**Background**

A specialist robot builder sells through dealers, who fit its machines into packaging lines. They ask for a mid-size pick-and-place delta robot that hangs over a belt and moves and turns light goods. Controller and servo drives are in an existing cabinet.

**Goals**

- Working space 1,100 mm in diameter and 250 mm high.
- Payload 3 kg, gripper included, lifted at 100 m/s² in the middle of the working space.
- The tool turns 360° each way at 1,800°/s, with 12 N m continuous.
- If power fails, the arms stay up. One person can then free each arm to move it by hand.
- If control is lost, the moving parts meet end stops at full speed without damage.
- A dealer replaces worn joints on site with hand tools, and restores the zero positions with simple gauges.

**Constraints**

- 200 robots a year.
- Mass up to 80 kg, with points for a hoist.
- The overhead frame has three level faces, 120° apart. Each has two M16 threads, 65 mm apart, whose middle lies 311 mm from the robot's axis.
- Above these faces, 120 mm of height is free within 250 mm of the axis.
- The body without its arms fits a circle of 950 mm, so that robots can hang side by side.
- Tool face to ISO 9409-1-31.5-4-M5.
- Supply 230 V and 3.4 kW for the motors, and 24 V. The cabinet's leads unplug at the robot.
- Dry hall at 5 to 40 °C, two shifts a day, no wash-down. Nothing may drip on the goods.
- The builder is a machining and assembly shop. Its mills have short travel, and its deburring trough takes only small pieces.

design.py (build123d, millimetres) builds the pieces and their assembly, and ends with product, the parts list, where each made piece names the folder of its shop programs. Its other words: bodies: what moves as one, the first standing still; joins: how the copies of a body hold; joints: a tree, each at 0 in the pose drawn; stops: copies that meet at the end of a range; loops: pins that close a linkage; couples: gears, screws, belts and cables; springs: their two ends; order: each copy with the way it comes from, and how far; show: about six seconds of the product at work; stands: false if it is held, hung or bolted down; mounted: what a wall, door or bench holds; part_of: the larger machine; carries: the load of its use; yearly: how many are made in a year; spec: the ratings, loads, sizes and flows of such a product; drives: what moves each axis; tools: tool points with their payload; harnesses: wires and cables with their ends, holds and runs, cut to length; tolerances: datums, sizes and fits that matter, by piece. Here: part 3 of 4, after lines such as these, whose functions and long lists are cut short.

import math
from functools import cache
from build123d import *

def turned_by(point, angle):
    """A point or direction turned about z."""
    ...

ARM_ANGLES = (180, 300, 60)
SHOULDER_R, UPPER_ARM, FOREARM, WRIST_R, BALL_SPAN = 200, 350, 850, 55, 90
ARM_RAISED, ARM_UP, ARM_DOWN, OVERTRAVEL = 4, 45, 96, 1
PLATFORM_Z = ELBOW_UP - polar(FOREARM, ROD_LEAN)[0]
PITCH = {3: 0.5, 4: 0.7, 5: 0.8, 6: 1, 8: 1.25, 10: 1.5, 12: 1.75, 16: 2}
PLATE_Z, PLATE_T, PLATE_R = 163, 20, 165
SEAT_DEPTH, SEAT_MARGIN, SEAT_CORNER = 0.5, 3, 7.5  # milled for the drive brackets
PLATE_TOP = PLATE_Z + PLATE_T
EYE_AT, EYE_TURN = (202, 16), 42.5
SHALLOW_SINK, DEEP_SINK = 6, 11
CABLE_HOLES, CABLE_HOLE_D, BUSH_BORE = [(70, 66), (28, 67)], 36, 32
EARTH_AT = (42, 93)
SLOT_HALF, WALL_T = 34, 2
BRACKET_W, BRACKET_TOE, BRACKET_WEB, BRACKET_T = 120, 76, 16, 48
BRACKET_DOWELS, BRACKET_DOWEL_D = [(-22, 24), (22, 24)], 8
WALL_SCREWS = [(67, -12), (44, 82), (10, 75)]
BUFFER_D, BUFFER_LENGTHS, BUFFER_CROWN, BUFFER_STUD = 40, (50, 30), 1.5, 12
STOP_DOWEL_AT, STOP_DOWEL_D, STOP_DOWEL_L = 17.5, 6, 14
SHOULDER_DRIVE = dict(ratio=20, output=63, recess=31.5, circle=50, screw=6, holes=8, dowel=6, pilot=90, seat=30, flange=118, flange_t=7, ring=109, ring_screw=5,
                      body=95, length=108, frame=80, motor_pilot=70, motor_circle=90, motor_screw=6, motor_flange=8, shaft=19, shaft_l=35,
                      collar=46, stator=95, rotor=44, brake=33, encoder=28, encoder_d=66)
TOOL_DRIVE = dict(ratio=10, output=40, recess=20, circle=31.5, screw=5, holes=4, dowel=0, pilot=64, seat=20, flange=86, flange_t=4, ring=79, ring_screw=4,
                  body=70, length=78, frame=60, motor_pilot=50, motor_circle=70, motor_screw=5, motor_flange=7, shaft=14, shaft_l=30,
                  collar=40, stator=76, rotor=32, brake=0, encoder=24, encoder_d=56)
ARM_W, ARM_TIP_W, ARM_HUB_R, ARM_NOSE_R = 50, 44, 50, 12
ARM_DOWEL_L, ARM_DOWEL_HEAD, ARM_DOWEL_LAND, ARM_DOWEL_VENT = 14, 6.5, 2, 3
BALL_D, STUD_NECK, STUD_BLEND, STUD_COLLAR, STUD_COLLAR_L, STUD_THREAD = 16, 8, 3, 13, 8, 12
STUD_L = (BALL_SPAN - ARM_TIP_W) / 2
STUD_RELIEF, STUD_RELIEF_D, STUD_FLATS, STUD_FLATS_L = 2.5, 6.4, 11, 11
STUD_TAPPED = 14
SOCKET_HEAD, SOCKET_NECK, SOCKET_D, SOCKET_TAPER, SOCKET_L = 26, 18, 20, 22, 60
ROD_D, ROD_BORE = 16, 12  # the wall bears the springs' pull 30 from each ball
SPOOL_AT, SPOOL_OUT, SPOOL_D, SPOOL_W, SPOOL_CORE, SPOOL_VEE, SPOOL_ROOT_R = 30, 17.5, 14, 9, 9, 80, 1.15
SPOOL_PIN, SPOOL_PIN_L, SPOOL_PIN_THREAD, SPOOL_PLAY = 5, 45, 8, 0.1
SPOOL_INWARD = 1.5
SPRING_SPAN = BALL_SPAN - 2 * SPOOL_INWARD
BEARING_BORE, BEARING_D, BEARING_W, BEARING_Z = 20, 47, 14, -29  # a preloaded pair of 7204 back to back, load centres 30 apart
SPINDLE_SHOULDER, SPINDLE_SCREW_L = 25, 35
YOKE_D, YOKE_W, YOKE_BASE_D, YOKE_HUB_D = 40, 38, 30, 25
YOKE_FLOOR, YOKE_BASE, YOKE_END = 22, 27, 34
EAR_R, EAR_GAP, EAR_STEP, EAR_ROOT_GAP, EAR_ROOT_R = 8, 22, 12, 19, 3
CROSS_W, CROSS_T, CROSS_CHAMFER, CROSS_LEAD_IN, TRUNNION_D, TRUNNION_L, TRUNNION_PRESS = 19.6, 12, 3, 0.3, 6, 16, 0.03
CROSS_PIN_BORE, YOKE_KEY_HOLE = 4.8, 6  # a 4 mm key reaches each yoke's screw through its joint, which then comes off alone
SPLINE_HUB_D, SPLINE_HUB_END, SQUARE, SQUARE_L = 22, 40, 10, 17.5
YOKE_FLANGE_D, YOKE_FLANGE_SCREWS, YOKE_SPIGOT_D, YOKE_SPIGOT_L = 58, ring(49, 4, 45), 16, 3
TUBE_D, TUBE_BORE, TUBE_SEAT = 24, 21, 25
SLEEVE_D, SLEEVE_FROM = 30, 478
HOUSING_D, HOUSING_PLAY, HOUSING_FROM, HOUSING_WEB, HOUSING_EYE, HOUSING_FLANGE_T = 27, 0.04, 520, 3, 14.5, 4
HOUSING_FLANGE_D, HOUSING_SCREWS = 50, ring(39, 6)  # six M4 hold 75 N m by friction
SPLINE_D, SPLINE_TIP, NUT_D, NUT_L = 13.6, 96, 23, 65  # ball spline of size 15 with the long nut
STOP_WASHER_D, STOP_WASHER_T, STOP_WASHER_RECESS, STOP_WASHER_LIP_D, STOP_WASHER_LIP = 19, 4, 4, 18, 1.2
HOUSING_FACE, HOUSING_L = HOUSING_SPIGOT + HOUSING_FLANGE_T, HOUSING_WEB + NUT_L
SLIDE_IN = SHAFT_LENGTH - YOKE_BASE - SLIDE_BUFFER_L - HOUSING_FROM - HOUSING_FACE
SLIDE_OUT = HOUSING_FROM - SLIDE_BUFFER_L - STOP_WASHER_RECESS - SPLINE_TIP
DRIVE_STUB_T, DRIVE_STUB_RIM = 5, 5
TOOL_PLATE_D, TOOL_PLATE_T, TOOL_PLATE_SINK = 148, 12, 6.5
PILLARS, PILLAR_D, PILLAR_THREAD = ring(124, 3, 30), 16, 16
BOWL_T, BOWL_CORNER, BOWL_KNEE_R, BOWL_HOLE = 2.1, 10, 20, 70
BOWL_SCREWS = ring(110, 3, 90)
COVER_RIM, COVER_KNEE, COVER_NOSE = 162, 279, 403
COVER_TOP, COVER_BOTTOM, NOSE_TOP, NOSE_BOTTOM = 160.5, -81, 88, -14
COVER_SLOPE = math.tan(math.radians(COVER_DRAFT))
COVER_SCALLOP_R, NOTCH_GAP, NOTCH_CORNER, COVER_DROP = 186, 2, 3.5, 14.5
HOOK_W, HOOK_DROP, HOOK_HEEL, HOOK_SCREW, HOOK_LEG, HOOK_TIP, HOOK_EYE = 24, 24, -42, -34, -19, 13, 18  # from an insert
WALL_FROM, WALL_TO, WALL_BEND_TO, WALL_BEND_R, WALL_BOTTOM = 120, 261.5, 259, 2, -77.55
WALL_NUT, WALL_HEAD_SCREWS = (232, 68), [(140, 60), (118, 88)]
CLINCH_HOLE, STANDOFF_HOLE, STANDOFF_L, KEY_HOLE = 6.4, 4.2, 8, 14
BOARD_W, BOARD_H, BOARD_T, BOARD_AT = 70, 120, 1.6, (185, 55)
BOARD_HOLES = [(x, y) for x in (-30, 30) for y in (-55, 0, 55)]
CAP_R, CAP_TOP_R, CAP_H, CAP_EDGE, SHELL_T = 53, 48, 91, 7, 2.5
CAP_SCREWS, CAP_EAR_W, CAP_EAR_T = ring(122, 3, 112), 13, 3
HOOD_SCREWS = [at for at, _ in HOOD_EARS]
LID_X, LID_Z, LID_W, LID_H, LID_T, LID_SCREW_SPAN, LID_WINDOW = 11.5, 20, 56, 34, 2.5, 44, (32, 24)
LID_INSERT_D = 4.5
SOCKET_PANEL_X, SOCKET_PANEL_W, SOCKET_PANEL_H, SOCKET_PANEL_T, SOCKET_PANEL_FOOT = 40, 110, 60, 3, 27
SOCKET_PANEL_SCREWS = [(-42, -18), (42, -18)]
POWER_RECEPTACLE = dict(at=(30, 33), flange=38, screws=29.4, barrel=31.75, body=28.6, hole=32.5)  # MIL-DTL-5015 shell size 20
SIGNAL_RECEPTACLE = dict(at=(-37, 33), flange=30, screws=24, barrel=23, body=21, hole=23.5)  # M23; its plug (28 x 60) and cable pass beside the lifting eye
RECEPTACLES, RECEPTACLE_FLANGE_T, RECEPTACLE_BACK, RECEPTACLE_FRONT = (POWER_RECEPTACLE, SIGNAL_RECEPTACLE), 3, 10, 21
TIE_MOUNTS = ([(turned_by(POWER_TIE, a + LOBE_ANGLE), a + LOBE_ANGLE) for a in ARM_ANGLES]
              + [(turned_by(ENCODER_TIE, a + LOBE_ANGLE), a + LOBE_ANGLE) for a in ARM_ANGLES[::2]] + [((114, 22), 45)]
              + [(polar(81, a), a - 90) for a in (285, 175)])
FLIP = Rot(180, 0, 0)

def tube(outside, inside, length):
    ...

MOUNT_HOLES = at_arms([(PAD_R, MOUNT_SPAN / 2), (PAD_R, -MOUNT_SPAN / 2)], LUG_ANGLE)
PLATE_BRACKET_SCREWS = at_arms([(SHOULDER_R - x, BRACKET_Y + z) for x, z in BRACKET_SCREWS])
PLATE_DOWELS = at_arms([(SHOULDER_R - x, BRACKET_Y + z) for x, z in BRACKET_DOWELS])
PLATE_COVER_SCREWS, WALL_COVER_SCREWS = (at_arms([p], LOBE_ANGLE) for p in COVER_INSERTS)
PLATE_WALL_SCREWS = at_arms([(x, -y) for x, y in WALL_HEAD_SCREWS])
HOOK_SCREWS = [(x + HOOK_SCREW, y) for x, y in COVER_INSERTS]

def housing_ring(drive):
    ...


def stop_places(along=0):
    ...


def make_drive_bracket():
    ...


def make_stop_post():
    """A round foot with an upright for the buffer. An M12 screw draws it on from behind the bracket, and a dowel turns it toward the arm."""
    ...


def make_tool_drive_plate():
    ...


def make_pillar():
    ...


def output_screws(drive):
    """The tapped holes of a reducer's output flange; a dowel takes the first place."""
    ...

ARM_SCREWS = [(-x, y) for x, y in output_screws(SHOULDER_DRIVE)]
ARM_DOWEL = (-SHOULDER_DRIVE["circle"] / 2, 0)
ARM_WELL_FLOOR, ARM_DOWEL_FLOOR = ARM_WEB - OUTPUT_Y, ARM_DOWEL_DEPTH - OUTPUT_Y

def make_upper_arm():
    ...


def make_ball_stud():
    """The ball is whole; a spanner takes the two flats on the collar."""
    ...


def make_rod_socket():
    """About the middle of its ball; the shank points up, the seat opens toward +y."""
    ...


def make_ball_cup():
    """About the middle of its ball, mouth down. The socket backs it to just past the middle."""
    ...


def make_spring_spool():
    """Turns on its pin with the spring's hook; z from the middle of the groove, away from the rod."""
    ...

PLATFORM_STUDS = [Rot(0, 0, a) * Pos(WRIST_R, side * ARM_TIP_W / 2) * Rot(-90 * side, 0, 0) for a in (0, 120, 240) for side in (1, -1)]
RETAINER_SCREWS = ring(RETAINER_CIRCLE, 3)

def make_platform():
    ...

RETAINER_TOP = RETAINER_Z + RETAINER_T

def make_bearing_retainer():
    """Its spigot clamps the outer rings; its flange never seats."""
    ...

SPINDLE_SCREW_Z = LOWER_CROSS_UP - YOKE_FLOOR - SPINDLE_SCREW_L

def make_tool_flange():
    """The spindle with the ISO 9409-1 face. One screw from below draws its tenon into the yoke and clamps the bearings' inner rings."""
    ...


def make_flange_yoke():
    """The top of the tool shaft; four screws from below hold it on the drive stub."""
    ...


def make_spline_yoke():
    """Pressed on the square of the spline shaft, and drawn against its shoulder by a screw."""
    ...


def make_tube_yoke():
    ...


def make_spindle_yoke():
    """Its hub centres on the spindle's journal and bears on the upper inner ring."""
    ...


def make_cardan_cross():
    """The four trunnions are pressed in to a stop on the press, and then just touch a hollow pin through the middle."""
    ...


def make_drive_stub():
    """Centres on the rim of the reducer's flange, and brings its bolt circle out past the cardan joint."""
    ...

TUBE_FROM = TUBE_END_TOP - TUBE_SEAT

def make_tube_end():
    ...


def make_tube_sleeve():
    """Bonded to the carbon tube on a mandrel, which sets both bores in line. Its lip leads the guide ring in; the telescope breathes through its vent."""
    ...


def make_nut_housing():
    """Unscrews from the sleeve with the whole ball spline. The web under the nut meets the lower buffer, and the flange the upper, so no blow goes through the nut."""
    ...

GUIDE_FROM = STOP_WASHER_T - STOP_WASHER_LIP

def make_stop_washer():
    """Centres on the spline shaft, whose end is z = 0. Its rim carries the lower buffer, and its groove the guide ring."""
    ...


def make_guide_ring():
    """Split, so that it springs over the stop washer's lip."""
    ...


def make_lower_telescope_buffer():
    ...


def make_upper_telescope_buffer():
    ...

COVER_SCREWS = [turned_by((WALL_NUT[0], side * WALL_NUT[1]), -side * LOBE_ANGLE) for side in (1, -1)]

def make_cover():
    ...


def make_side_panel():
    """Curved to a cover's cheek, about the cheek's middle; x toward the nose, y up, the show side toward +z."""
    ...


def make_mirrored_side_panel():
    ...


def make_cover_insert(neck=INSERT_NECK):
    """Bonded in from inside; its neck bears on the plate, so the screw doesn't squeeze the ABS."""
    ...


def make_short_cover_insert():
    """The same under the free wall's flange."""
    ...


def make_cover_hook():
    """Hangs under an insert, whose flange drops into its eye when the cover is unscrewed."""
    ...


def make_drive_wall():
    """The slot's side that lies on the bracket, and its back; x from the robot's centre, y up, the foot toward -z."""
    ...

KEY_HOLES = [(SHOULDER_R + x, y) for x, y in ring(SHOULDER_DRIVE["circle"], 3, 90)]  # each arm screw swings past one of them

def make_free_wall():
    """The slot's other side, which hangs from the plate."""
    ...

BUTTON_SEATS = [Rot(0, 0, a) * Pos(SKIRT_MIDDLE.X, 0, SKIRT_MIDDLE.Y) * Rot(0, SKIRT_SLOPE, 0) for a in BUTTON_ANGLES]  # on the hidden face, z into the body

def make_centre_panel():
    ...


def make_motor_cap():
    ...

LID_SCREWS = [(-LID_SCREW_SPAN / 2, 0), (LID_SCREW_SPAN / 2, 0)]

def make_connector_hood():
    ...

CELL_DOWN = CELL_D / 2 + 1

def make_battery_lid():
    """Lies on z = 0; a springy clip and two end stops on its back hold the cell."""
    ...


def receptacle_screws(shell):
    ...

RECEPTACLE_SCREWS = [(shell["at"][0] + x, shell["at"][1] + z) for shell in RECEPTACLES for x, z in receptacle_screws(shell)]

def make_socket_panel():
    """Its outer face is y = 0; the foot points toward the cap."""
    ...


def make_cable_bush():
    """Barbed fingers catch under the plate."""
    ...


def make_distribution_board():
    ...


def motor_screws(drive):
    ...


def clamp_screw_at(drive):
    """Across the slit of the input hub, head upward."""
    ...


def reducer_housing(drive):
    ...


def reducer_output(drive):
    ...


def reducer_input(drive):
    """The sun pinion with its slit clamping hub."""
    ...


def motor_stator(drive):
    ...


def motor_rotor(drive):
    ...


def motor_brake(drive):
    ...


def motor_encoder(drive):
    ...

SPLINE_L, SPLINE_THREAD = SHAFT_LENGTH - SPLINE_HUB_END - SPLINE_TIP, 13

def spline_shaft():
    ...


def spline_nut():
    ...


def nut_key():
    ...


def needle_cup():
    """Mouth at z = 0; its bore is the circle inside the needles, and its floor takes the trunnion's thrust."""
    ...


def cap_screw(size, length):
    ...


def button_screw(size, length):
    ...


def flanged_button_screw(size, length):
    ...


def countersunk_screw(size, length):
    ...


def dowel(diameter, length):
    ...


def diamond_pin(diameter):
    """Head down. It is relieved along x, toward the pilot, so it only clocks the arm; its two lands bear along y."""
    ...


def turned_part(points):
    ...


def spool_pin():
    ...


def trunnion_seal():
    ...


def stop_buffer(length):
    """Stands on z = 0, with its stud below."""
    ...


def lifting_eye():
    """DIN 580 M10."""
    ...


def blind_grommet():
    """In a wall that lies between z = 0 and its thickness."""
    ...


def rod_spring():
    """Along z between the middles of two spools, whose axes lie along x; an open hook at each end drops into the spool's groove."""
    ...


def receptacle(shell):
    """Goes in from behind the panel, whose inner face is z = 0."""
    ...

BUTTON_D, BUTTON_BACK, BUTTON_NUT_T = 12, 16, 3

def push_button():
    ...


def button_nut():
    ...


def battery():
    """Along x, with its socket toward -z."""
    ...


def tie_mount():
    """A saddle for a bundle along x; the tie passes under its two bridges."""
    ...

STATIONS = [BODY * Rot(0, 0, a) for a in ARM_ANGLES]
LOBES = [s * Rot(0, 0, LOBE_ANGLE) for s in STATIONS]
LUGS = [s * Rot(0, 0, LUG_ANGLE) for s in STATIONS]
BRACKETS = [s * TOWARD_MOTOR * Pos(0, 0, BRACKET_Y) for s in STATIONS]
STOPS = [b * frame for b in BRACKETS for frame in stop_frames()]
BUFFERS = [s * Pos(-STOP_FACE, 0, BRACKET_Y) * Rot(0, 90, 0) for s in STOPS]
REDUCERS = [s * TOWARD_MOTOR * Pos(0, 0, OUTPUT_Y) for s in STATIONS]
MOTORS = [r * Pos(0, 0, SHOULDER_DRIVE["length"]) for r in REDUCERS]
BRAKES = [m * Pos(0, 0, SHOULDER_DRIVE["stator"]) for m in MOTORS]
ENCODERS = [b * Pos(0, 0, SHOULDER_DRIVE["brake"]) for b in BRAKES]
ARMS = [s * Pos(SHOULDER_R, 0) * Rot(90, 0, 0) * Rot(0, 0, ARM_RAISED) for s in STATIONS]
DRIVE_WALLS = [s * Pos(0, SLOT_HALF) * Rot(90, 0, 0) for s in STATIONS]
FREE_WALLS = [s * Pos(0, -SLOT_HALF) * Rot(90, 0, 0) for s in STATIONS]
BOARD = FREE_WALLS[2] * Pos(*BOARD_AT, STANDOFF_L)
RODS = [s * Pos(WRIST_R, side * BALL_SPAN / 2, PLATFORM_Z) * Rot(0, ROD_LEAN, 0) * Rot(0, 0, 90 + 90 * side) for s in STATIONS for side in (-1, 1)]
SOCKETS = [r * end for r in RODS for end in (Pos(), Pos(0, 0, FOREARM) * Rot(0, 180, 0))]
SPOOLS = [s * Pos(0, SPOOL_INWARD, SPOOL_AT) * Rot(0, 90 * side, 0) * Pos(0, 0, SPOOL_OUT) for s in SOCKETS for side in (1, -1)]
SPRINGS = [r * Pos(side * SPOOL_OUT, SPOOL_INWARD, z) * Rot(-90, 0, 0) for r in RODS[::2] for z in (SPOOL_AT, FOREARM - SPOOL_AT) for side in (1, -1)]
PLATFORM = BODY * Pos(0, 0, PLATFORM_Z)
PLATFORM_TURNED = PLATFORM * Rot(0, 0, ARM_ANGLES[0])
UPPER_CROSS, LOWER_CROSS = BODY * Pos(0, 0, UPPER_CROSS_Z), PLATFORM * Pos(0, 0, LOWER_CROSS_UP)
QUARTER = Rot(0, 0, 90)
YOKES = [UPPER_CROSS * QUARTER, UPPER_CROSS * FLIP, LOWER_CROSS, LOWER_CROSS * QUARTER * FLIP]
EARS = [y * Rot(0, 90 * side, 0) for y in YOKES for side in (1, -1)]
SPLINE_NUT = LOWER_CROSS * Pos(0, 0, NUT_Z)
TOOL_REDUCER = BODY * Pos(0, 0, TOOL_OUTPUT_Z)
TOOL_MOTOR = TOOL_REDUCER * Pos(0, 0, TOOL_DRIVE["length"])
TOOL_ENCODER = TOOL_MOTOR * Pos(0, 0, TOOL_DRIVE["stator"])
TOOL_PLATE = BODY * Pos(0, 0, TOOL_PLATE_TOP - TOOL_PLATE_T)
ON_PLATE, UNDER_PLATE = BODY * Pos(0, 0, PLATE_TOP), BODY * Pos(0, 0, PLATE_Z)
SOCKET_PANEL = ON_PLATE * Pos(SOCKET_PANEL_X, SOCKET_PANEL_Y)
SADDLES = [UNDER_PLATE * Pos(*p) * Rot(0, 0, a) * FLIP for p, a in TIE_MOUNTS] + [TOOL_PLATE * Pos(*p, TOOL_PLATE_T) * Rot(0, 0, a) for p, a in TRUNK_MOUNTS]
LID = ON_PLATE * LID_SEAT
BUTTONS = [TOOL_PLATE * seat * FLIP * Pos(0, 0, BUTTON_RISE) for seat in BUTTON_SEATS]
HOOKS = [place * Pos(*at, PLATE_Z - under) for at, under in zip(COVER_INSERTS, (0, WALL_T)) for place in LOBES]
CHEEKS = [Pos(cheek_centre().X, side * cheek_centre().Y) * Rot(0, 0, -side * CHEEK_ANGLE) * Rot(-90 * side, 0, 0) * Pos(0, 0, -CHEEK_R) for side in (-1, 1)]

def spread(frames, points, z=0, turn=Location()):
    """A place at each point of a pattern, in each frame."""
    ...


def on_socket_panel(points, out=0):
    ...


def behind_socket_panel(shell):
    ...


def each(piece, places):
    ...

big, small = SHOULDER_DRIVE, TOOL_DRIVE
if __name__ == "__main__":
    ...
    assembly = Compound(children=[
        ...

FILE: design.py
        *each(cap_screw(16, 60), spread(UNDER_PLATE, MOUNT_HOLES[::2], 0, FLIP)),  # Mounting screw
        *each(lifting_eye(), spread(LUGS, [EYE_AT], PLATE_TOP, Rot(0, 0, EYE_TURN))),  # Lifting eye
        *each(make_drive_bracket(), BRACKETS),  # Drive bracket
        *each(dowel(BRACKET_DOWEL_D, 24), spread(UNDER_PLATE, PLATE_DOWELS, SEAT_DEPTH - 12)),  # Bracket dowel
        *each(cap_screw(10, 25), spread(ON_PLATE, PLATE_BRACKET_SCREWS, -DEEP_SINK)),  # Bracket screw
        *each(make_drive_wall(), DRIVE_WALLS),  # Drive wall
        *each(make_free_wall(), FREE_WALLS),  # Free wall
        *each(button_screw(5, 10), spread(BRACKETS, WALL_SCREWS, -WALL_T, FLIP) + spread(UNDER_PLATE, PLATE_WALL_SCREWS, -WALL_T, FLIP)),  # Wall screw
        *each(turned_part([(5, -0.9), (CLINCH_HOLE, -0.9), (CLINCH_HOLE, 0), (8.7, 0), (8.7, 2), (5, 2)]),
              spread(STATIONS, [WALL_NUT, (WALL_NUT[0], -WALL_NUT[1])], WALL_BOTTOM + WALL_T) + spread(LOBES, HOOK_SCREWS[1:], PLATE_Z)),  # Clinch nut
        *each(blind_grommet(), spread(FREE_WALLS, KEY_HOLES)),  # Blind grommet
        *each(make_stop_post(), STOPS),  # Stop post
        *each(dowel(STOP_DOWEL_D, STOP_DOWEL_L), spread(STOPS, [(STOP_DOWEL_AT, 0)], -0.6 * STOP_DOWEL_L)),  # Stop dowel
        *each(stop_buffer(BUFFER_LENGTHS[0]), BUFFERS[::2]),  # Stop buffer
        *each(stop_buffer(BUFFER_LENGTHS[1]), BUFFERS[1::2]),  # Short stop buffer
        *each(cap_screw(12, 25), spread(BRACKETS, stop_places(), BRACKET_WEB)),  # Stop screw

        *each(reducer_housing(big), REDUCERS),  # Shoulder reducer housing
        *each(reducer_output(big), [r * Rot(0, 0, -ARM_RAISED) for r in REDUCERS]),  # Shoulder reducer output
        *each(reducer_input(big), REDUCERS),  # Shoulder reducer input
        *each(cap_screw(5, 20), spread(REDUCERS, housing_ring(big), big["seat"] + big["flange_t"])),  # Reducer screw
        *each(cap_screw(5, 16), [r * clamp_screw_at(big) for r in REDUCERS] + [TOOL_REDUCER * clamp_screw_at(small)]),  # Hub clamp screw
        *each(motor_stator(big), MOTORS),  # Shoulder motor stator
        *each(motor_rotor(big), MOTORS),  # Shoulder motor rotor
        *each(motor_brake(big), BRAKES),  # Shoulder motor brake
        *each(motor_encoder(big), ENCODERS),  # Shoulder motor encoder
        *each(cap_screw(6, 20), spread(MOTORS, motor_screws(big), big["motor_flange"])),  # Motor screw

        *each(make_upper_arm(), ARMS),  # Upper arm
        *each(diamond_pin(big["dowel"]), spread(ARMS, [ARM_DOWEL], ARM_DOWEL_FLOOR - ARM_DOWEL_L)),  # Arm dowel
        *each(cap_screw(6, 20), spread(ARMS, ARM_SCREWS, ARM_WELL_FLOOR)),  # Arm screw
        *each(make_ball_stud(), [a * Pos(UPPER_ARM, 0) * side * Pos(0, 0, BALL_SPAN / 2) for a in ARMS for side in (Pos(), FLIP)]
              + [PLATFORM_TURNED * s * Pos(0, 0, STUD_L) for s in PLATFORM_STUDS]),  # Ball stud
        *each(tube(ROD_D, ROD_BORE, FOREARM - 2 * SOCKET_L), [r * Pos(0, 0, SOCKET_L) for r in RODS]),  # Forearm tube
        *each(make_rod_socket(), SOCKETS),  # Rod socket
        *each(make_ball_cup(), [s * Rot(90, 0, 0) for s in SOCKETS]),  # Ball cup
        *each(spool_pin(), [s * Pos(-SPOOL_PIN_L / 2, SPOOL_INWARD, SPOOL_AT) * Rot(0, 90, 0) for s in SOCKETS]),  # Spool pin
        *each(make_spring_spool(), SPOOLS),  # Spring spool
        *each(flanged_button_screw(3, 6), [s * Pos(0, 0, SPOOL_PIN_L / 2 - SPOOL_OUT) for s in SPOOLS]),  # Spool screw
        *each(rod_spring(), SPRINGS),  # Rod spring

        PLATFORM_TURNED * make_platform(),  # Platform-1
        *each(tube(BEARING_D, 34.2, BEARING_W), [PLATFORM * Pos(0, 0, BEARING_Z + k * BEARING_W) for k in (0, 1)]),  # Spindle bearing outer ring
        *each(tube(33.5, BEARING_BORE, BEARING_W), [PLATFORM * Pos(0, 0, BEARING_Z + k * BEARING_W) for k in (0, 1)]),  # Spindle bearing inner ring
        PLATFORM_TURNED * make_bearing_retainer(),  # Bearing retainer-1
        *each(countersunk_screw(3, 12), spread(PLATFORM_TURNED, RETAINER_SCREWS, RETAINER_TOP)),  # Retainer screw
        PLATFORM * QUARTER * make_tool_flange(),  # Tool flange-1
        PLATFORM * Pos(0, 0, SPINDLE_SCREW_Z) * FLIP * cap_screw(6, SPINDLE_SCREW_L),  # Spindle screw-1

        YOKES[0] * make_flange_yoke(),  # Flange yoke-1
        *each(cap_screw(5, 12), spread(YOKES[0], YOKE_FLANGE_SCREWS, YOKE_FLOOR, FLIP)),  # Flange yoke screw
        YOKES[1] * make_spline_yoke(),  # Spline yoke-1
        YOKES[1] * Pos(0, 0, YOKE_FLOOR) * FLIP * tube(18, 6.4, 1.6),  # Spline yoke washer-1
        YOKES[1] * Pos(0, 0, YOKE_FLOOR - 1.6) * FLIP * button_screw(6, 12),  # Spline yoke screw-1
        YOKES[1] * Pos(0, 0, YOKE_BASE) * make_upper_telescope_buffer(),  # Upper telescope buffer-1
        YOKES[2] * make_tube_yoke(),  # Tube yoke-1
        YOKES[2] * Pos(0, 0, YOKE_FLOOR) * FLIP * countersunk_screw(6, 16),  # Tube yoke screw-1
        YOKES[3] * make_spindle_yoke(),  # Spindle yoke-1
        *each(make_cardan_cross(), [UPPER_CROSS, LOWER_CROSS]),  # Cardan cross
        *each(tube(TRUNNION_D, CROSS_PIN_BORE, CROSS_T), [c * Pos(0, 0, -CROSS_T / 2) for c in (UPPER_CROSS, LOWER_CROSS)]),  # Cross pin
        *each(needle_cup(), [e * Pos(0, 0, EAR_GAP / 2) for e in EARS]),  # Needle cup
        *each(dowel(TRUNNION_D, TRUNNION_L), [e * Pos(0, 0, TRUNNION_D / 2) for e in EARS]),  # Trunnion pin
        *each(trunnion_seal(), [e * Pos(0, 0, (CROSS_W + EAR_GAP) / 4) for e in EARS]),  # Trunnion seal
        LOWER_CROSS * make_tube_end(),  # Tube end-1
        LOWER_CROSS * Pos(0, 0, TUBE_FROM) * tube(TUBE_D, TUBE_BORE, SLEEVE_FROM + TUBE_SEAT - TUBE_FROM),  # Telescope tube-1
        LOWER_CROSS * Pos(0, 0, SLEEVE_FROM) * make_tube_sleeve(),  # Tube sleeve-1
        LOWER_CROSS * Pos(0, 0, HOUSING_FROM) * make_nut_housing(),  # Nut housing-1
        *each(countersunk_screw(4, 10), spread(LOWER_CROSS, HOUSING_SCREWS, HOUSING_FROM + HOUSING_FACE)),  # Housing screw
        SPLINE_NUT * spline_nut(),  # Spline nut-1
        SPLINE_NUT * nut_key(),  # Nut key-1
        LOWER_CROSS * Pos(0, 0, SPLINE_TIP) * QUARTER * spline_shaft(),  # Spline shaft-1
        LOWER_CROSS * Pos(0, 0, SPLINE_TIP + STOP_WASHER_RECESS) * make_lower_telescope_buffer(),  # Lower telescope buffer-1
        LOWER_CROSS * Pos(0, 0, SPLINE_TIP) * FLIP * make_stop_washer(),  # Stop washer-1
        LOWER_CROSS * Pos(0, 0, SPLINE_TIP - GUIDE_FROM) * make_guide_ring(),  # Guide ring-1
        LOWER_CROSS * Pos(0, 0, SPLINE_TIP - STOP_WASHER_T) * FLIP * countersunk_screw(6, 16),  # Spline end screw-1

        TOOL_PLATE * make_tool_drive_plate(),  # Tool drive plate-1
        *each(make_pillar(), spread(TOOL_PLATE, PILLARS, TOOL_PLATE_T)),  # Pillar
        *each(cap_screw(6, 20), spread(TOOL_PLATE, PILLARS, TOOL_PLATE_SINK, FLIP) + spread(ON_PLATE, PILLARS, -DEEP_SINK)),  # Pillar screw
        TOOL_REDUCER * reducer_housing(small),  # Tool reducer housing-1
        TOOL_REDUCER * reducer_output(small),  # Tool reducer output-1
        TOOL_REDUCER * reducer_input(small),  # Tool reducer input-1
        *each(cap_screw(4, 12), spread(TOOL_REDUCER, housing_ring(small), small["seat"] + small["flange_t"])),  # Tool reducer screw
        TOOL_MOTOR * motor_stator(small),  # Tool motor stator-1
        TOOL_MOTOR * motor_rotor(small),  # Tool motor rotor-1
        TOOL_ENCODER * motor_encoder(small),  # Tool motor encoder-1
        *each(cap_screw(5, 16), spread(TOOL_MOTOR, motor_screws(small), small["motor_flange"])),  # Tool motor screw

        TOOL_REDUCER * make_drive_stub(),  # Drive stub-1
        *each(countersunk_screw(5, 12), spread(TOOL_REDUCER, output_screws(small), -DRIVE_STUB_T, FLIP)),  # Stub screw

        *each(make_cover(), LOBES),  # Cover
        *each(make_cover_hook(), HOOKS),  # Cover hook
        *each(button_screw(5, 10), spread(HOOKS, [(HOOK_SCREW, 0)], -WALL_T, FLIP)),  # Hook screw
        *each(make_side_panel(), [place * CHEEKS[0] for place in LOBES]),  # Side panel
        *each(make_mirrored_side_panel(), [place * CHEEKS[1] for place in LOBES]),  # Mirrored side panel
        *each(make_short_cover_insert(), spread(UNDER_PLATE, WALL_COVER_SCREWS, -WALL_T)),  # Short cover insert
        *each(button_screw(5, 10), spread(UNDER_PLATE, WALL_COVER_SCREWS)),  # Roof screw
        *each(make_cover_insert(), spread(UNDER_PLATE, PLATE_COVER_SCREWS)),  # Cover insert
        *each(cap_screw(5, 20), spread(ON_PLATE, PLATE_COVER_SCREWS, -SHALLOW_SINK)),  # Upper cover screw
        *each(button_screw(5, 10), spread(LOBES, COVER_SCREWS, COVER_BOTTOM + COVER_SLOPE * (COVER_SCREWS[0][0] - 4 - COVER_RIM), FLIP)),  # Lower cover screw
        TOOL_PLATE * make_centre_panel(),  # Centre panel-1
        *each(button_screw(5, 10), spread(TOOL_PLATE, BOWL_SCREWS, -BOWL_T, FLIP)),  # Centre panel screw
        ON_PLATE * make_motor_cap(),  # Motor cap-1
        *each(button_screw(5, 10), spread(ON_PLATE, CAP_SCREWS, CAP_EAR_T)),  # Cap screw
        ON_PLATE * make_connector_hood(),  # Connector hood-1
        *each(button_screw(5, 10), spread(ON_PLATE, HOOD_SCREWS, CAP_EAR_T)),  # Hood screw
        LID * make_battery_lid(),  # Battery lid-1
        *each(turned_part([(3, -0.1), (LID_INSERT_D + 0.08, -0.1), (LID_INSERT_D + 0.08, -SHELL_T), (7, -SHELL_T), (7, -6), (3, -6)]), spread(LID, LID_SCREWS)),  # Lid insert
        *each(countersunk_screw(3, 8), spread(LID, LID_SCREWS, LID_T)),  # Lid screw
        LID * Pos(0, 0, -CELL_DOWN) * battery(),  # Encoder battery-1

        SOCKET_PANEL * make_socket_panel(),  # Socket panel-1
        *each(button_screw(5, 10), spread(SOCKET_PANEL, SOCKET_PANEL_SCREWS, SOCKET_PANEL_T)),  # Socket panel screw
        behind_socket_panel(POWER_RECEPTACLE) * receptacle(POWER_RECEPTACLE),  # Power receptacle-1
        behind_socket_panel(SIGNAL_RECEPTACLE) * receptacle(SIGNAL_RECEPTACLE),  # Signal receptacle-1
        *each(cap_screw(3, 6), on_socket_panel(RECEPTACLE_SCREWS)),  # Receptacle screw
        *each(push_button(), BUTTONS),  # Brake release button
        *each(button_nut(), [TOOL_PLATE * seat for seat in BUTTON_SEATS]),  # Button nut
        *each(make_cable_bush(), spread(ON_PLATE, CABLE_HOLES)),  # Cable bush
        BOARD * make_distribution_board(),  # Distribution board-1
        *each(tube(STANDOFF_HOLE, 3, STANDOFF_L), spread(BOARD, BOARD_HOLES, -STANDOFF_L)),  # Standoff
        *each(cap_screw(3, 8), spread(BOARD, BOARD_HOLES, BOARD_T)),  # Board screw
        *each(tie_mount(), SADDLES),  # Tie mount
        *each(button_screw(5, 10), [s * Pos(0, 0, 2) for s in SADDLES]),  # Tie mount screw
        ON_PLATE * Pos(*EARTH_AT, SOCKET_PANEL_T) * tube(10, 5.3, 1),  # Earth washer-1
        ON_PLATE * Pos(*EARTH_AT, SOCKET_PANEL_T + 1) * button_screw(5, 10),  # Earth screw-1
    ])


# ---------------------------------------------------------------- product
def point(place, *local):
    return [round(v, 4) for v in (place * Pos(*local)).position]


def way(place, *local):
    """A direction of a place; its z if none is given."""
    return [round(v, 6) for v in (place * Pos(*(local or (0, 0, 1)))).position - place.position]


def copies(name, count=1, group=0):
    """The names of one group of so many copies."""
    return [f"{name}-{group * count + k + 1}" for k in range(count)]


def one(name, index=0):
    return f"{name}-{index + 1}"


def put(names, direction=None, travel=30):
    step = {"put": names if isinstance(names, list) else [names]}
    return step | {"from": list(direction), "travel": travel} if direction else step


def group(name, *steps):
    return {"group": name, "steps": list(steps)}


def thread(size, start, end, male=False, pitch=None):
    return {"male": male, "d": size, "pitch": pitch or PITCH[size], "from": list(start), "to": list(end)}


def drive_pieces(axis, drive, reducer, motor, grams):
    """The parts of a bought reducer and of its motor."""
    length, clamp = drive["length"], clamp_screw_at(drive)
    parts = {
        "reducer housing": {"bought": reducer, "finish": "steel", "threads": [thread(drive["motor_screw"], (*p, length), (*p, length - 15)) for p in motor_screws(drive)]},
        "reducer output": {"bought": reducer, "finish": "steel", "threads": [thread(drive["screw"], (*p, 0), (*p, 12)) for p in output_screws(drive)]},
        "reducer input": {"bought": reducer, "finish": "steel", "threads": [thread(5, point(clamp, 0, 0, -5.75), point(clamp, 0, 0, -18))]},
        "motor stator": {"bought": motor, "finish": "black paint"},
        "motor rotor": {"bought": motor, "finish": "steel"},
        "motor encoder": {"bought": motor, "finish": "dark grey plastic"},
        "motor brake": {"bought": motor, "finish": "black paint"},
    }
    return {f"{axis} {name}": part | {"material": "steel", "grams": g} for (name, part), g in zip(parts.items(), grams)}


ALUMINIUM, STRONG_ALUMINIUM, SHEET_ALUMINIUM = "aluminium 6061-T6", "aluminium 7075-T6", "aluminium 5052-H32"
STEEL, TOUGH_STEEL, STAINLESS, ACETAL = "structural steel S355", "alloy steel 42CrMo4", "stainless steel 303", "acetal (POM)"
BLACK, ANODISED, WHITE, ORANGE = "#1e1e1e paint", "#181818 anodised", "white plastic", "#f58a14 plastic"
MADE = {
    "Top plate": (STEEL, BLACK), "Mounting pad": (STEEL, BLACK), "Drive bracket": (ALUMINIUM, "aluminium"),
    "Drive wall": (SHEET_ALUMINIUM, "white paint"), "Free wall": (SHEET_ALUMINIUM, "white paint"),
    "Stop post": (TOUGH_STEEL, "nickel"),
    "Upper arm": (ALUMINIUM, ANODISED), "Ball stud": ("stainless steel 420", "stainless steel"), "Rod socket": (ALUMINIUM, ANODISED),
    "Ball cup": (ACETAL, "black plastic"), "Spring spool": (ACETAL, "#e2b673 plastic"),
    "Platform": (ALUMINIUM, "aluminium"), "Bearing retainer": (ALUMINIUM, ANODISED), "Tool flange": (TOUGH_STEEL, "nickel"),
    **{f"{end} yoke": (STRONG_ALUMINIUM, "aluminium") for end in ("Flange", "Spline", "Tube", "Spindle")}, "Cardan cross": (TOUGH_STEEL, "nickel"),
    "Tube end": (STRONG_ALUMINIUM, ANODISED), "Tube sleeve": (STRONG_ALUMINIUM, ANODISED), "Nut housing": (STRONG_ALUMINIUM, ANODISED),
    "Stop washer": (STAINLESS, "stainless steel"), "Guide ring": (ACETAL, WHITE),
    "Lower telescope buffer": ("TPU", "black rubber"), "Upper telescope buffer": ("TPU", "black rubber"),
    "Tool drive plate": (ALUMINIUM, "aluminium"), "Pillar": (ALUMINIUM, "aluminium"), "Drive stub": (TOUGH_STEEL, "nickel"),
    "Cover": ("ABS V0", WHITE), "Cover hook": (SHEET_ALUMINIUM, "aluminium"), "Side panel": ("ABS", ORANGE), "Mirrored side panel": ("ABS", ORANGE),
    "Cover insert": ("brass C360", "brass"), "Short cover insert": ("brass C360", "brass"), "Centre panel": ("ABS V0", WHITE),
    "Motor cap": ("PC-ABS V0", WHITE), "Connector hood": ("PC-ABS V0", "#222222 plastic"), "Battery lid": ("PA12", "black plastic"),
    "Socket panel": ("mild steel S235", "zinc steel"), "Cable bush": (ACETAL, "black plastic"), "Distribution board": ("FR4", "green plastic"),
}
STANDARD = {
    "Pad screw": "ISO10642 M5x12", "Bracket dowel": "ISO2338 8x24", "Bracket screw": "ISO4762 M10x25", "Wall screw": "ISO7380 M5x10",
    "Clinch nut": "CLINCH M5", "Stop screw": "ISO4762 M12x25", "Reducer screw": "ISO4762 M5x20", "Hub clamp screw": "ISO4762 M5x16",
    "Motor screw": "ISO4762 M6x20", "Arm screw": "ISO4762 M6x20", "Stop dowel": "ISO2338 6x14",
    "Retainer screw": "ISO10642 M3x12", "Spindle screw": "ISO4762 M6x35", "Flange yoke screw": "ISO4762 M5x12", "Housing screw": "ISO10642 M4x10",
    "Spline yoke screw": "ISO7380 M6x12", "Tube yoke screw": "ISO10642 M6x16", "Spline end screw": "ISO10642 M6x16", "Hook screw": "ISO7380 M5x10",
    "Pillar screw": "ISO4762 M6x20", "Tool reducer screw": "ISO4762 M4x12", "Tool motor screw": "ISO4762 M5x16", "Stub screw": "ISO10642 M5x12",
    "Upper cover screw": "ISO4762 M5x20", "Lower cover screw": "ISO7380 M5x10", "Centre panel screw": "ISO7380 M5x10", "Cap screw": "ISO7380 M5x10",
    "Hood screw": "ISO7380 M5x10", "Lid screw": "ISO10642 M3x8",
    "Socket panel screw": "ISO7380 M5x10", "Receptacle screw": "ISO4762 M3x6", "Roof screw": "ISO7380 M5x10", "Standoff": "STANDOFF M3x8",
    "Board screw": "ISO4762 M3x8", "Tie mount screw": "ISO7380 M5x10", "Earth screw": "ISO7380 M5x10",
    "Mounting screw": "ISO4762 M16x60",
}
SPLINE = "ball spline size 15, 48 N m dynamic and 86 N m static, shaft 13.6 x 564 with long nut 23 x 65, shaft ends machined to order"
SPINDLE_BEARING = "sealed angular contact ball bearing 7204, 20 x 47 x 14, 25 degrees, C0 at least 7 kN, matched back to back for light preload"
pieces = {name: {"folder": name.lower().replace(" ", "_"), "material": material, "finish": finish} for name, (material, finish) in MADE.items()}
pieces |= {name: {"bought": size} for name, size in STANDARD.items()}
pieces |= drive_pieces("Shoulder", SHOULDER_DRIVE, "planetary reducer size 90, 20:1, two stages, sealed flange output on preloaded bearings, 3 arcmin",
                       "AC servo motor 80 frame, 230 V 1 kW, 3.2 N m, 3000 rpm, with 24 V brake 3.2 N m and absolute encoder", (1750, 1850, 210, 1650, 750, 150, 750))
pieces |= drive_pieces("Tool", TOOL_DRIVE, "planetary reducer size 64, 10:1, sealed flange output on preloaded bearings, 3 arcmin",
                       "AC servo motor 60 frame, 230 V 400 W, 1.27 N m, 3000 rpm, with absolute encoder", (680, 420, 150, 750, 300, 100))
pieces |= {
    "Lifting eye": {"bought": "eye bolt DIN 580 M10", "finish": "blackened steel", "material": "steel", "grams": 100, "threads": [thread(10, (0, 0, 0), (0, 0, -17), True)]},
    **{name: {"bought": f"crowned urethane buffer {BUFFER_D} x {length}, 90 Shore A, on a steel base with stud M8 x {BUFFER_STUD}", "finish": "black rubber", "material": "TPU",
              "grams": grams, "threads": [thread(8, (0, 0, 0), (0, 0, -BUFFER_STUD), True)]} for name, length, grams in zip(("Stop buffer", "Short stop buffer"), BUFFER_LENGTHS, (95, 65))},
    "Arm dowel": {"bought": "hardened locating pin 6 x 14, shank m6, diamond head f6", "finish": "steel", "material": "hardened steel", "grams": 2.7},
    "Forearm tube": {"bought": "carbon fibre tube 16 x 12, cut to 730", "finish": "#1c1c1c plastic", "material": "carbon fibre", "grams": 100},
    "Telescope tube": {"bought": "carbon fibre tube 24 x 21, wrapped on a ground mandrel to a smooth H9 bore, cut to 463", "finish": "#1c1c1c plastic", "material": "carbon fibre", "grams": 77},
    "Rod spring": {"bought": "extension spring with open hooks, stainless, wire 2.2, outside 14, free length 80, 5.2 N/mm, initial tension 30 N", "finish": "stainless steel",
                   "material": "stainless spring steel 301", "grams": 29},
    "Spool pin": {"bought": "hardened and ground stainless shaft 5 h6 x 45, tapped M3 at both ends", "finish": "stainless steel", "material": "stainless steel 420", "grams": 6,
                  "threads": [thread(3, (0, 0, z), (0, 0, z + inward * SPOOL_PIN_THREAD)) for z, inward in ((0, 1), (SPOOL_PIN_L, -1))]},
    "Spool screw": {"bought": "flanged button head screw ISO 7380-2 M3 x 6, A2", "finish": "stainless steel", "material": "stainless steel 304", "grams": 0.6,
                    "threads": [thread(3, (0, 0, 0), (0, 0, -6), True)]},
    "Spindle bearing outer ring": {"bought": SPINDLE_BEARING, "finish": "steel", "material": "hardened steel", "grams": 60},
    "Spindle bearing inner ring": {"bought": SPINDLE_BEARING, "finish": "steel", "material": "hardened steel", "grams": 45},
    "Spline yoke washer": {"bought": "large washer ISO 7093 6.4 x 18", "finish": "steel", "material": "steel", "grams": 3},
    "Nut key": {"bought": "parallel key 3.5 x 3.5 x 20 with round ends", "finish": "blackened steel", "material": "steel", "grams": 2},
    "Blind grommet": {"bought": "blind grommet for a 14 hole in 2 sheet", "finish": "light grey rubber", "material": "rubber EPDM", "grams": 1},
    "Trunnion pin": {"bought": "hardened pin of bearing steel, 6 h5 x 16, 60 HRC, ground", "finish": "steel", "material": "hardened steel", "grams": 3.5},
    "Trunnion seal": {"bought": "ORING 6x1.5", "material": "rubber FKM"},
    "Cross pin": {"bought": "ground hollow dowel 6 x 12, bore 4.8, hardened stainless", "finish": "stainless steel", "material": "stainless steel 420", "grams": 1},
    "Earth washer": {"bought": "serrated lock washer DIN 6798 A 5.3", "finish": "zinc steel", "material": "steel", "grams": 0.3},
    "Needle cup": {"bought": "drawn cup needle roller bearing with closed end BK0609, 6 x 10 x 9, C0 2.6 kN, filled with food-grade grease", "finish": "steel", "material": "hardened steel", "grams": 2.6},
    "Spline shaft": {"bought": SPLINE, "finish": "steel", "material": "hardened steel", "grams": 620,
                     "threads": [thread(6, (0, 0, z), (0, 0, z + inward * SPLINE_THREAD)) for z, inward in ((0, 1), (SPLINE_L + SQUARE_L, -1))]},
    "Spline nut": {"bought": SPLINE, "finish": "steel", "material": "hardened steel", "grams": 110},
    "Encoder battery": {"bought": "primary battery pack ER14250 3.6 V 1.2 Ah with JST PH socket", "finish": "purple plastic", "material": "steel", "grams": 10},
    **{name: {"bought": kind, "finish": "blackened steel", "material": material, "grams": 50,
              "threads": [thread(3, (*p, 0), (*p, -RECEPTACLE_FLANGE_T)) for p in receptacle_screws(shell)]} for name, shell, material, kind in (
        ("Power receptacle", POWER_RECEPTACLE, "steel", "rear-mounted box receptacle MIL-DTL-5015 20-29P, 17 pins, 13 A 500 V, tapped flange"),
        ("Signal receptacle", SIGNAL_RECEPTACLE, "brass", "rear-mounted receptacle M23, 17 pins, 7 A, screen clamp on its shell, tapped flange"))},
    "Brake release button": {"bought": "sealed momentary push button M12x0.75 with leads, 60 V 1 A", "finish": "black plastic", "material": "brass", "grams": 9,
                             "threads": [thread(BUTTON_D, (0, 0, 0), (0, 0, -BUTTON_BACK), True, 0.75)]},
    "Button nut": {"bought": "panel nut M12x0.75", "finish": "steel", "material": "brass", "grams": 3, "threads": [thread(BUTTON_D, (0, 0, 0), (0, 0, BUTTON_NUT_T), pitch=0.75)]},
    "Lid insert": {"bought": "knurled flanged heat-set insert M3 for plastics", "finish": "brass", "material": "brass", "grams": 1, "threads": [thread(3, (0, 0, -0.1), (0, 0, -6))]},
    "Tie mount": {"bought": "screw-on cable tie saddle 22 x 15 for M5", "finish": WHITE, "material": "PA6", "grams": 2},
}
# Screws into metal that touch no plastic, the ball studs and the buffers' studs are set with thread lock, and the spool screws have a locking patch;
# pressed pins, needle cups and the two tenons are set with retaining compound
# Edges that the chamfer mill or the tumbler breaks by 0.2 to 0.3 are drawn sharp
pieces["Mounting screw"] |= {"finish": "blackened steel", "hosted": True}  # its thread is in the frame of the cell
for black_screw in ("Lid screw", "Hood screw", "Cap screw", "Pad screw", "Bracket screw", "Upper cover screw"):
    pieces[black_screw]["finish"] = "blackened steel"
pieces["Ball stud"]["threads"] = [thread(8, (0, 0, -STUD_L - STUD_RELIEF), (0, 0, -STUD_L - STUD_THREAD), True)]
pieces["Upper arm"]["threads"] = [thread(8, (UPPER_ARM, 0, s * ARM_TIP_W / 2), (UPPER_ARM, 0, s * (ARM_TIP_W / 2 - STUD_TAPPED))) for s in (1, -1)]
pieces["Platform"]["threads"] = [thread(8, point(s), point(s, 0, 0, -STUD_TAPPED)) for s in PLATFORM_STUDS]

X, Y, ABOVE, BELOW = (1, 0, 0), (0, 1, 0), (0, 0, 1), (0, 0, -1)
bodies, joins, joints, loops, couples, drives, springs, stops = {"frame": ["Top plate-1"]}, [], [], [], [], [], [], []
order = [put("Top plate-1"), put(copies("Mounting pad", 3), ABOVE), put(copies("Pad screw", 6), ABOVE), put(copies("Lifting eye", 3), ABOVE),
         put(copies("Cable bush", 2), ABOVE), put(copies("Tie mount", len(TIE_MOUNTS)), BELOW),
         put(copies("Tie mount screw", len(TIE_MOUNTS)), BELOW), put(copies("Cover hook", 3), BELOW), put(copies("Hook screw", 3), BELOW)]

# The three shoulders: each drive is built on its bracket on the bench, with its arm, and then hung under the plate.
# A range is that of one arm, with its buffers 1 degree beyond. Links would meet if all three were used freely together:
# the controller keeps the tool in a working space 1,100 across and 250 high
MID_SWING = 30
for i, station in enumerate(STATIONS):
    n, motor_side, open_side = i + 1, way(station, 0, 1, 0), way(station, 0, -1, 0)
    bodies[f"upper arm {n}"] = [one("Upper arm", i), one("Shoulder reducer output", i), one("Arm dowel", i), *copies("Arm screw", 7, i), *copies("Ball stud", 2, i)]
    bodies[f"rotor {n}"] = [one("Shoulder motor rotor", i), one("Shoulder reducer input", i), one("Hub clamp screw", i)]
    joints += [{"name": f"shoulder {n}", "type": "hinge", "on": "frame", "moves": f"upper arm {n}", "at": point(REDUCERS[i], 0, 0, 20), "axis": motor_side,
                "range": [ARM_RAISED - ARM_UP, ARM_RAISED + ARM_DOWN], "after": {f"shoulder {m}": MID_SWING for m in (1, 2, 3) if m != n}},
               {"name": f"motor {n}", "type": "hinge", "on": "frame", "moves": f"rotor {n}", "at": point(MOTORS[i]), "axis": motor_side}]
    couples.append({"follows": f"motor {n}", "drive": f"shoulder {n}", "ratio": SHOULDER_DRIVE["ratio"], "unit": True,
                    "between": [one("Shoulder reducer input", i), one("Shoulder reducer output", i)]})
    drives.append({"joint": f"shoulder {n}", "by": [one("Shoulder motor stator", i), one("Shoulder motor rotor", i)], "rated": 60, "peak": 180, "speed": 480, "brake": True})  # the servo drives' own cap; the motors reach 900
    joins += [[one("Shoulder reducer input", i), one("Shoulder motor rotor", i), "clamp"],
              [one("Arm dowel", i), one("Upper arm", i), "press"],  # on the bench, with an anvil in the hub's well, so no press force goes through the reducer
              [one("Clinch nut", 2 * i), one("Drive wall", i), "press"], [one("Clinch nut", 2 * i + 1), one("Free wall", i), "press"],
              *[[pin, one("Drive bracket", i), "press"] for pin in copies("Bracket dowel", 2, i) + copies("Stop dowel", 2, i)]]
    buffers = [one("Stop buffer", i), one("Short stop buffer", i)]
    stops += [{"joint": f"shoulder {n}", "at": ARM_RAISED + swing, "between": [one("Upper arm", i), buffer]}
              for swing, buffer in zip((-ARM_UP - OVERTRAVEL, ARM_DOWN + OVERTRAVEL), buffers)]
    order += [
        *[group(f"stop {k + 1}", put(one("Stop post", k)), put(buffer, way(BUFFERS[k]))) for k, buffer in enumerate(buffers, 2 * i)],
        group(f"arm {n}", put(one("Upper arm", i)), put(one("Arm dowel", i), motor_side)),
        group(f"drive wall {n}", put(one("Drive wall", i)), put(one("Clinch nut", 2 * i), ABOVE)),
        group(f"shoulder {n}", put(one("Drive bracket", i)), put(copies("Bracket dowel", 2, i), ABOVE), put(copies("Stop dowel", 2, i), open_side),
              put([one(f"Shoulder reducer {part}", i) for part in ("housing", "output", "input")], motor_side, 60),
              put(copies("Reducer screw", 8, i), motor_side),
              put([one(f"Shoulder motor {part}", i) for part in ("stator", "rotor", "brake", "encoder")], motor_side, 60),
              put(copies("Motor screw", 4, i), motor_side), put(one("Hub clamp screw", i), ABOVE, 60),
              put(f"@drive wall {n}", open_side, 80), put(copies("Wall screw", 3, i), open_side),
              *[put(f"@stop {2 * i + k}", open_side, 80) for k in (1, 2)], put(copies("Stop screw", 2, i), motor_side),
              put(f"@arm {n}", open_side, 60), put(copies("Arm screw", 7, i), open_side, 70),
              put(one("Ball stud", 2 * i), open_side), put(one("Ball stud", 2 * i + 1), motor_side)),
        put(f"@shoulder {n}", BELOW, 280), put(copies("Bracket screw", 4, i), ABOVE)]

# The tool drive
order += [
    group("tool drive", put("Tool drive plate-1"), put([f"Tool reducer {part}-1" for part in ("housing", "output", "input")], ABOVE),
          put(copies("Tool reducer screw", 8), ABOVE), put([f"Tool motor {part}-1" for part in ("stator", "rotor", "encoder")], ABOVE, 50),
          put(copies("Tool motor screw", 4), ABOVE), put("Hub clamp screw-4", Y, 60), put("Drive stub-1", BELOW), put(copies("Stub screw", 4), BELOW),
          put(copies("Pillar", 3), ABOVE), put(copies("Pillar screw", 3), BELOW),
          *[put(copies(name, len(SADDLES))[len(TIE_MOUNTS):], ABOVE) for name in ("Tie mount", "Tie mount screw")]),
    put("@tool drive", BELOW, 360), put(copies("Pillar screw", 3, 1), ABOVE)]

# Free walls and electrics
for i, station in enumerate(STATIONS):
    standoffs, hook = [put(copies("Standoff", 6), way(station, 0, 1, 0))] if i == 2 else [], 3 + (i - 1) % 3  # it carries the cover before it
    joins += [[one("Clinch nut", 3 + hook), one("Free wall", i), "press"], *[[grommet, one("Free wall", i), "snap"] for grommet in copies("Blind grommet", 3, i)]]
    order += [group(f"free wall {i + 1}", put(one("Free wall", i)), put([one("Clinch nut", 2 * i + 1), one("Clinch nut", 3 + hook)], ABOVE), *standoffs,
                    put(copies("Blind grommet", 3, i), way(station, 0, -1, 0), 10), put(one("Cover hook", hook), BELOW), put(one("Hook screw", hook), BELOW)),
              put(f"@free wall {i + 1}", BELOW, 260), put([one("Wall screw", 9 + 2 * i + k) for k in (0, 1)], BELOW)]
joins += [[standoff, "Free wall-3", "press"] for standoff in copies("Standoff", 6)] + [[bush, "Top plate-1", "snap"] for bush in copies("Cable bush", 2)]
joins += [[insert, "Connector hood-1", "press"] for insert in copies("Lid insert", 2)]  # pressed in hot, so that the plastic fills the knurl
joins.append(["Encoder battery-1", "Battery lid-1", "snap"])
order += [
    put("Distribution board-1", way(BOARD)), put(copies("Board screw", 6), way(BOARD)),
    put("Motor cap-1", ABOVE, 100), put(copies("Cap screw", 3), ABOVE),
    put("Socket panel-1", ABOVE, 100), put(copies("Socket panel screw", 2), ABOVE, 100), put("Earth washer-1", ABOVE, 100), put("Earth screw-1", ABOVE, 100),
    # Each receptacle comes on its finished and tested harness, whose plugs are fed down through a cable bush.
    put(["Power receptacle-1", "Signal receptacle-1"]) | {"path": [[0, -RECEPTACLE_FRONT - 2, 0], [0, 0, 80]]}, put(copies("Receptacle screw", 8), Y),
    group("hood", put("Connector hood-1"), put(copies("Lid insert", 2), way(LID, *BELOW), 10)),
    put("@hood", ABOVE, 110), put(copies("Hood screw", 3), ABOVE, 100),
    group("battery", put("Battery lid-1"), put("Encoder battery-1", Y)), put("@battery", way(LID)), put(copies("Lid screw", 2), way(LID)),
    group("centre panel", put("Centre panel-1"), *[put(one(name, k), way(place, *side)) for k, place in enumerate(BUTTONS) for name, side in (("Brake release button", ABOVE), ("Button nut", BELOW))]),
    put("@centre panel", BELOW, 200), put(copies("Centre panel screw", 3), BELOW)]

# Tool shaft: drive stub, upper cardan joint, ball spline, tube, lower cardan joint, spindle
bodies |= {
    "tool output": ["Tool reducer output-1", "Drive stub-1", *copies("Stub screw", 4), "Flange yoke-1", *copies("Flange yoke screw", 4), *copies("Needle cup", 2)],
    "tool rotor": ["Tool motor rotor-1", "Tool reducer input-1", "Hub clamp screw-4"],
    "upper cross": ["Cardan cross-1", "Cross pin-1", *copies("Trunnion pin", 4), *copies("Trunnion seal", 4)],
    "spline shaft": ["Spline shaft-1", "Stop washer-1", "Guide ring-1", "Spline end screw-1", "Lower telescope buffer-1", "Upper telescope buffer-1",
                     "Spline yoke-1", "Spline yoke washer-1", "Spline yoke screw-1", *copies("Needle cup", 2, 1)],
    "telescope tube": ["Telescope tube-1", "Tube sleeve-1", "Nut housing-1", *copies("Housing screw", 6), "Spline nut-1", "Nut key-1",
                       "Tube end-1", "Tube yoke-1", "Tube yoke screw-1", *copies("Needle cup", 2, 2)],
    "lower cross": ["Cardan cross-2", "Cross pin-2", *copies("Trunnion pin", 4, 1), *copies("Trunnion seal", 4, 1)],
    "spindle": ["Tool flange-1", "Spindle screw-1", *copies("Spindle bearing inner ring", 2), "Spindle yoke-1", *copies("Needle cup", 2, 3)],
    "platform": ["Platform-1", "Bearing retainer-1", *copies("Retainer screw", 3), *copies("Spindle bearing outer ring", 2), *copies("Ball stud", 6, 1)],
}
joints += [
    {"name": "tool", "type": "hinge", "on": "frame", "moves": "tool output", "at": point(TOOL_REDUCER, 0, 0, 15), "axis": ABOVE, "range": [-360, 360]},
    {"name": "tool motor", "type": "hinge", "on": "frame", "moves": "tool rotor", "at": point(TOOL_MOTOR), "axis": ABOVE},
    {"name": "upper cardan y", "type": "hinge", "on": "tool output", "moves": "upper cross", "at": point(UPPER_CROSS), "axis": Y},
    {"name": "upper cardan x", "type": "hinge", "on": "upper cross", "moves": "spline shaft", "at": point(UPPER_CROSS), "axis": X},
    {"name": "telescope", "type": "slide", "on": "spline shaft", "moves": "telescope tube", "at": point(SPLINE_NUT, 0, 0, NUT_L / 2), "axis": BELOW, "range": [-round(SLIDE_IN, 2), SLIDE_OUT]},
    {"name": "lower cardan x", "type": "hinge", "on": "telescope tube", "moves": "lower cross", "at": point(LOWER_CROSS), "axis": X},
]
loops += [{"between": ["lower cross", "spindle"], "at": point(ear, 0, 0, (EAR_GAP + YOKE_W) / 4), "axis": Y} for ear in EARS[6:]]
couples.append({"follows": "tool motor", "drive": "tool", "ratio": TOOL_DRIVE["ratio"], "between": ["Tool reducer input-1", "Tool reducer output-1"], "unit": True})
drives.append({"joint": "tool", "by": ["Tool motor stator-1", "Tool motor rotor-1"], "rated": 12, "peak": 36, "speed": 1800})
stops += [{"joint": "telescope", "at": -round(SLIDE_IN, 2), "between": ["Nut housing-1", "Upper telescope buffer-1"]},
          {"joint": "telescope", "at": SLIDE_OUT, "between": ["Nut housing-1", "Lower telescope buffer-1"]}]
joins += [["Tool reducer input-1", "Tool motor rotor-1", "clamp"], ["Telescope tube-1", "Tube end-1", "glue"], ["Telescope tube-1", "Tube sleeve-1", "glue"],
          ["Spline nut-1", "Nut housing-1", "glue"], ["Nut key-1", "Nut housing-1", "glue"], ["Upper telescope buffer-1", "Spline yoke-1", "glue"],
          ["Spline shaft-1", "Spline yoke-1", "press"], ["Lower telescope buffer-1", "Spline shaft-1", "press"], ["Guide ring-1", "Stop washer-1", "snap"]]


def cardan(k, outer, side):
    """The steps that close one joint on the bench, with the ear opposite each pin and cup on an anvil."""
    ears = range(4 * k, 4 * k + 4)
    return [put(f"@cross {k + 1}", side), put(outer, side), *[put(one(name, e), way(EARS[e])) for name in ("Trunnion pin", "Trunnion seal", "Needle cup") for e in ears]]


for k, yoke in enumerate(("Flange yoke-1", "Spline yoke-1", "Tube yoke-1", "Spindle yoke-1")):
    joins += [[cup, yoke, "press"] for cup in copies("Needle cup", 2, k)]
for k in range(2):
    joins += [[pin, one("Cardan cross", k), "press"] for pin in (one("Cross pin", k), *copies("Trunnion pin", 4, k))]
    order.append(group(f"cross {k + 1}", put(one("Cardan cross", k)), put(one("Cross pin", k), ABOVE)))
# The tool shaft is built with its yokes in phase. On the robot it takes four screws at the top and one at the platform, all from below.
order += [
    group("spline yoke", put("Spline yoke-1"), put("Upper telescope buffer-1", BELOW)),
    group("guide", put("Stop washer-1"), put("Guide ring-1", BELOW, 10)),
    group("tube", put("Telescope tube-1"), put("Tube sleeve-1", ABOVE), put("Tube end-1", BELOW), put("Tube yoke-1", BELOW), put("Tube yoke screw-1", BELOW, 50)),
    group("tool shaft", put(["Spline shaft-1", "Spline nut-1"]), put("Nut housing-1", BELOW, 520), put("Nut key-1", Y),
          put("Lower telescope buffer-1", BELOW, 50), put("@guide", BELOW), put("Spline end screw-1", BELOW),
          put("@tube", BELOW, 490), put(copies("Housing screw", 6), ABOVE),
          put("@spline yoke", ABOVE), put("Spline yoke washer-1", ABOVE, 40), put("Spline yoke screw-1", ABOVE, 50),
          *cardan(0, "Flange yoke-1", ABOVE), *cardan(1, "Spindle yoke-1", BELOW)),
    group("platform", put("Platform-1"), *[put([one("Spindle bearing outer ring", k), one("Spindle bearing inner ring", k)], ABOVE, 50) for k in (0, 1)],
          put("Bearing retainer-1", ABOVE), put(copies("Retainer screw", 3), ABOVE), put("Tool flange-1", BELOW, 50),
          *[put(one("Ball stud", 6 + k), way(PLATFORM_TURNED * s), 16) for k, s in enumerate(PLATFORM_STUDS)]),
    put("@tool shaft", BELOW, 200),
    *[put(screw) | {"path": [[0, 0, -60], way(YOKES[0], *at, 0), [0, 0, -150]]} for screw, at in zip(copies("Flange yoke screw", 4), YOKE_FLANGE_SCREWS)],
    put("@platform", BELOW), put("Spindle screw-1", BELOW, 70)]

# Forearms: six rods on twelve balls, each pair drawn together by four springs
for k, rod in enumerate(RODS):
    name, ends = f"forearm {k // 2 + 1}{'ab'[k % 2]}", (2 * k, 2 * k + 1)
    bodies[name] = [one("Forearm tube", k), *copies("Rod socket", 2, k), *copies("Ball cup", 2, k), *copies("Spool pin", 2, k), *copies("Spool screw", 4, k),
                    *copies("Spring spool", 4, k)]
    joints.append({"name": name.replace("forearm", "elbow"), "type": "ball", "on": f"upper arm {k // 2 + 1}", "moves": name, "at": point(rod, 0, 0, FOREARM), "axis": way(rod, *Y)})
    if k:
        loops.append({"between": [name, "platform"], "type": "ball", "at": point(rod), "axis": way(rod, *Y)})
    else:
        joints += [{"name": "wrist", "type": "ball", "on": name, "moves": "platform", "at": point(rod), "axis": way(rod, *Y)},
                   {"name": "spindle", "type": "hinge", "on": "platform", "moves": "spindle", "at": point(PLATFORM, 0, 0, BEARING_Z + BEARING_W), "axis": ABOVE}]
        joins.append(["Ball cup-1", "Ball stud-8", "snap"])
    joins.append([one("Ball cup", ends[1]), one("Ball stud", k), "snap"])
    for e in ends:
        socket, pin = one("Rod socket", e), one("Spool pin", e)
        joins += [[socket, one("Forearm tube", k), "glue"], [one("Ball cup", e), socket, "press"], [pin, socket, "press"]]
        order.append(group(f"rod end {e + 1}", put(socket), put(one("Ball cup", e), way(SOCKETS[e], *Y)), put(pin, way(SOCKETS[e], *X), 50),
                           *[put(one(part, s), way(SPOOLS[s])) for s in (2 * e, 2 * e + 1) for part in ("Spring spool", "Spool screw")]))
    order += [group(name, put(one("Forearm tube", k)), *[put(f"@rod end {e + 1}", way(SOCKETS[e], 0, 0, -1)) for e in ends]),
              put(f"@{name}", way(rod, 0, -1, 0), 10)]
for k, spring in enumerate(SPRINGS):
    bodies[f"forearm {k // 4 + 1}a"].append(one("Rod spring", k))
    springs.append({"copy": one("Rod spring", k), "from": [f"forearm {k // 4 + 1}a", point(spring)], "to": [f"forearm {k // 4 + 1}b", point(spring, 0, 0, SPRING_SPAN)]})
order.append({"put": copies("Rod spring", 12), "in_place": "opened"})  # stretched with a spring hook and hung on its spools by its open ends

# Covers: with the robot bolted up, each drops clear of a mounting screw's head and then slides off outward.
order.append(put(copies("Mounting screw", 3), BELOW, 320))
for i, place in enumerate(LOBES):
    cover, panels, inserts = one("Cover", i), [one("Mirrored side panel", i), one("Side panel", i)], [one("Cover insert", i), one("Short cover insert", i)]
    joins += [[bonded, cover, "glue"] for bonded in panels + inserts]
    order += [group(f"cover {i + 1}", put(cover), put(inserts, BELOW), put(panels[0], way(place, 0, 1, 0)), put(panels[1], way(place, 0, -1, 0))),
              put(f"@cover {i + 1}") | {"path": [[0, 0, -COVER_DROP], way(place, 260, 0, 0)]},
              put([one("Upper cover screw", i), one("Roof screw", i)], ABOVE), put(copies("Lower cover screw", 2, i), BELOW)]


def reach(x, y, down, turn=0):
    """The axis values that bring the platform so far from where it is drawn."""
    values = {"tool": turn}
    for n, angle in enumerate(ARM_ANGLES, 1):
        out, across = turned_by((x, y), -angle)
        out, drop = out + WRIST_R - SHOULDER_R, down - PLATFORM_Z
        span = math.hypot(out, drop)
        corner = math.acos((UPPER_ARM ** 2 + span ** 2 + across ** 2 - FOREARM ** 2) / (2 * UPPER_ARM * span))
        values[f"shoulder {n}"] = round(math.degrees(math.atan2(drop, out) - corner) + ARM_RAISED, 1)
    return values


PICKS = [((-330, -60), (330, 60), 180), ((-260, 150), (260, -150), -180)]
show = [{"move": reach(*spot, down, angle), "seconds": seconds}
        for pick, drop, turn in PICKS for spot, angle in ((pick, 0), (drop, turn)) for down, seconds in ((120, 0.7), (270, 0.35), (120, 0.35))]
show.append({"move": reach(0, 0, 0), "seconds": 0.7})
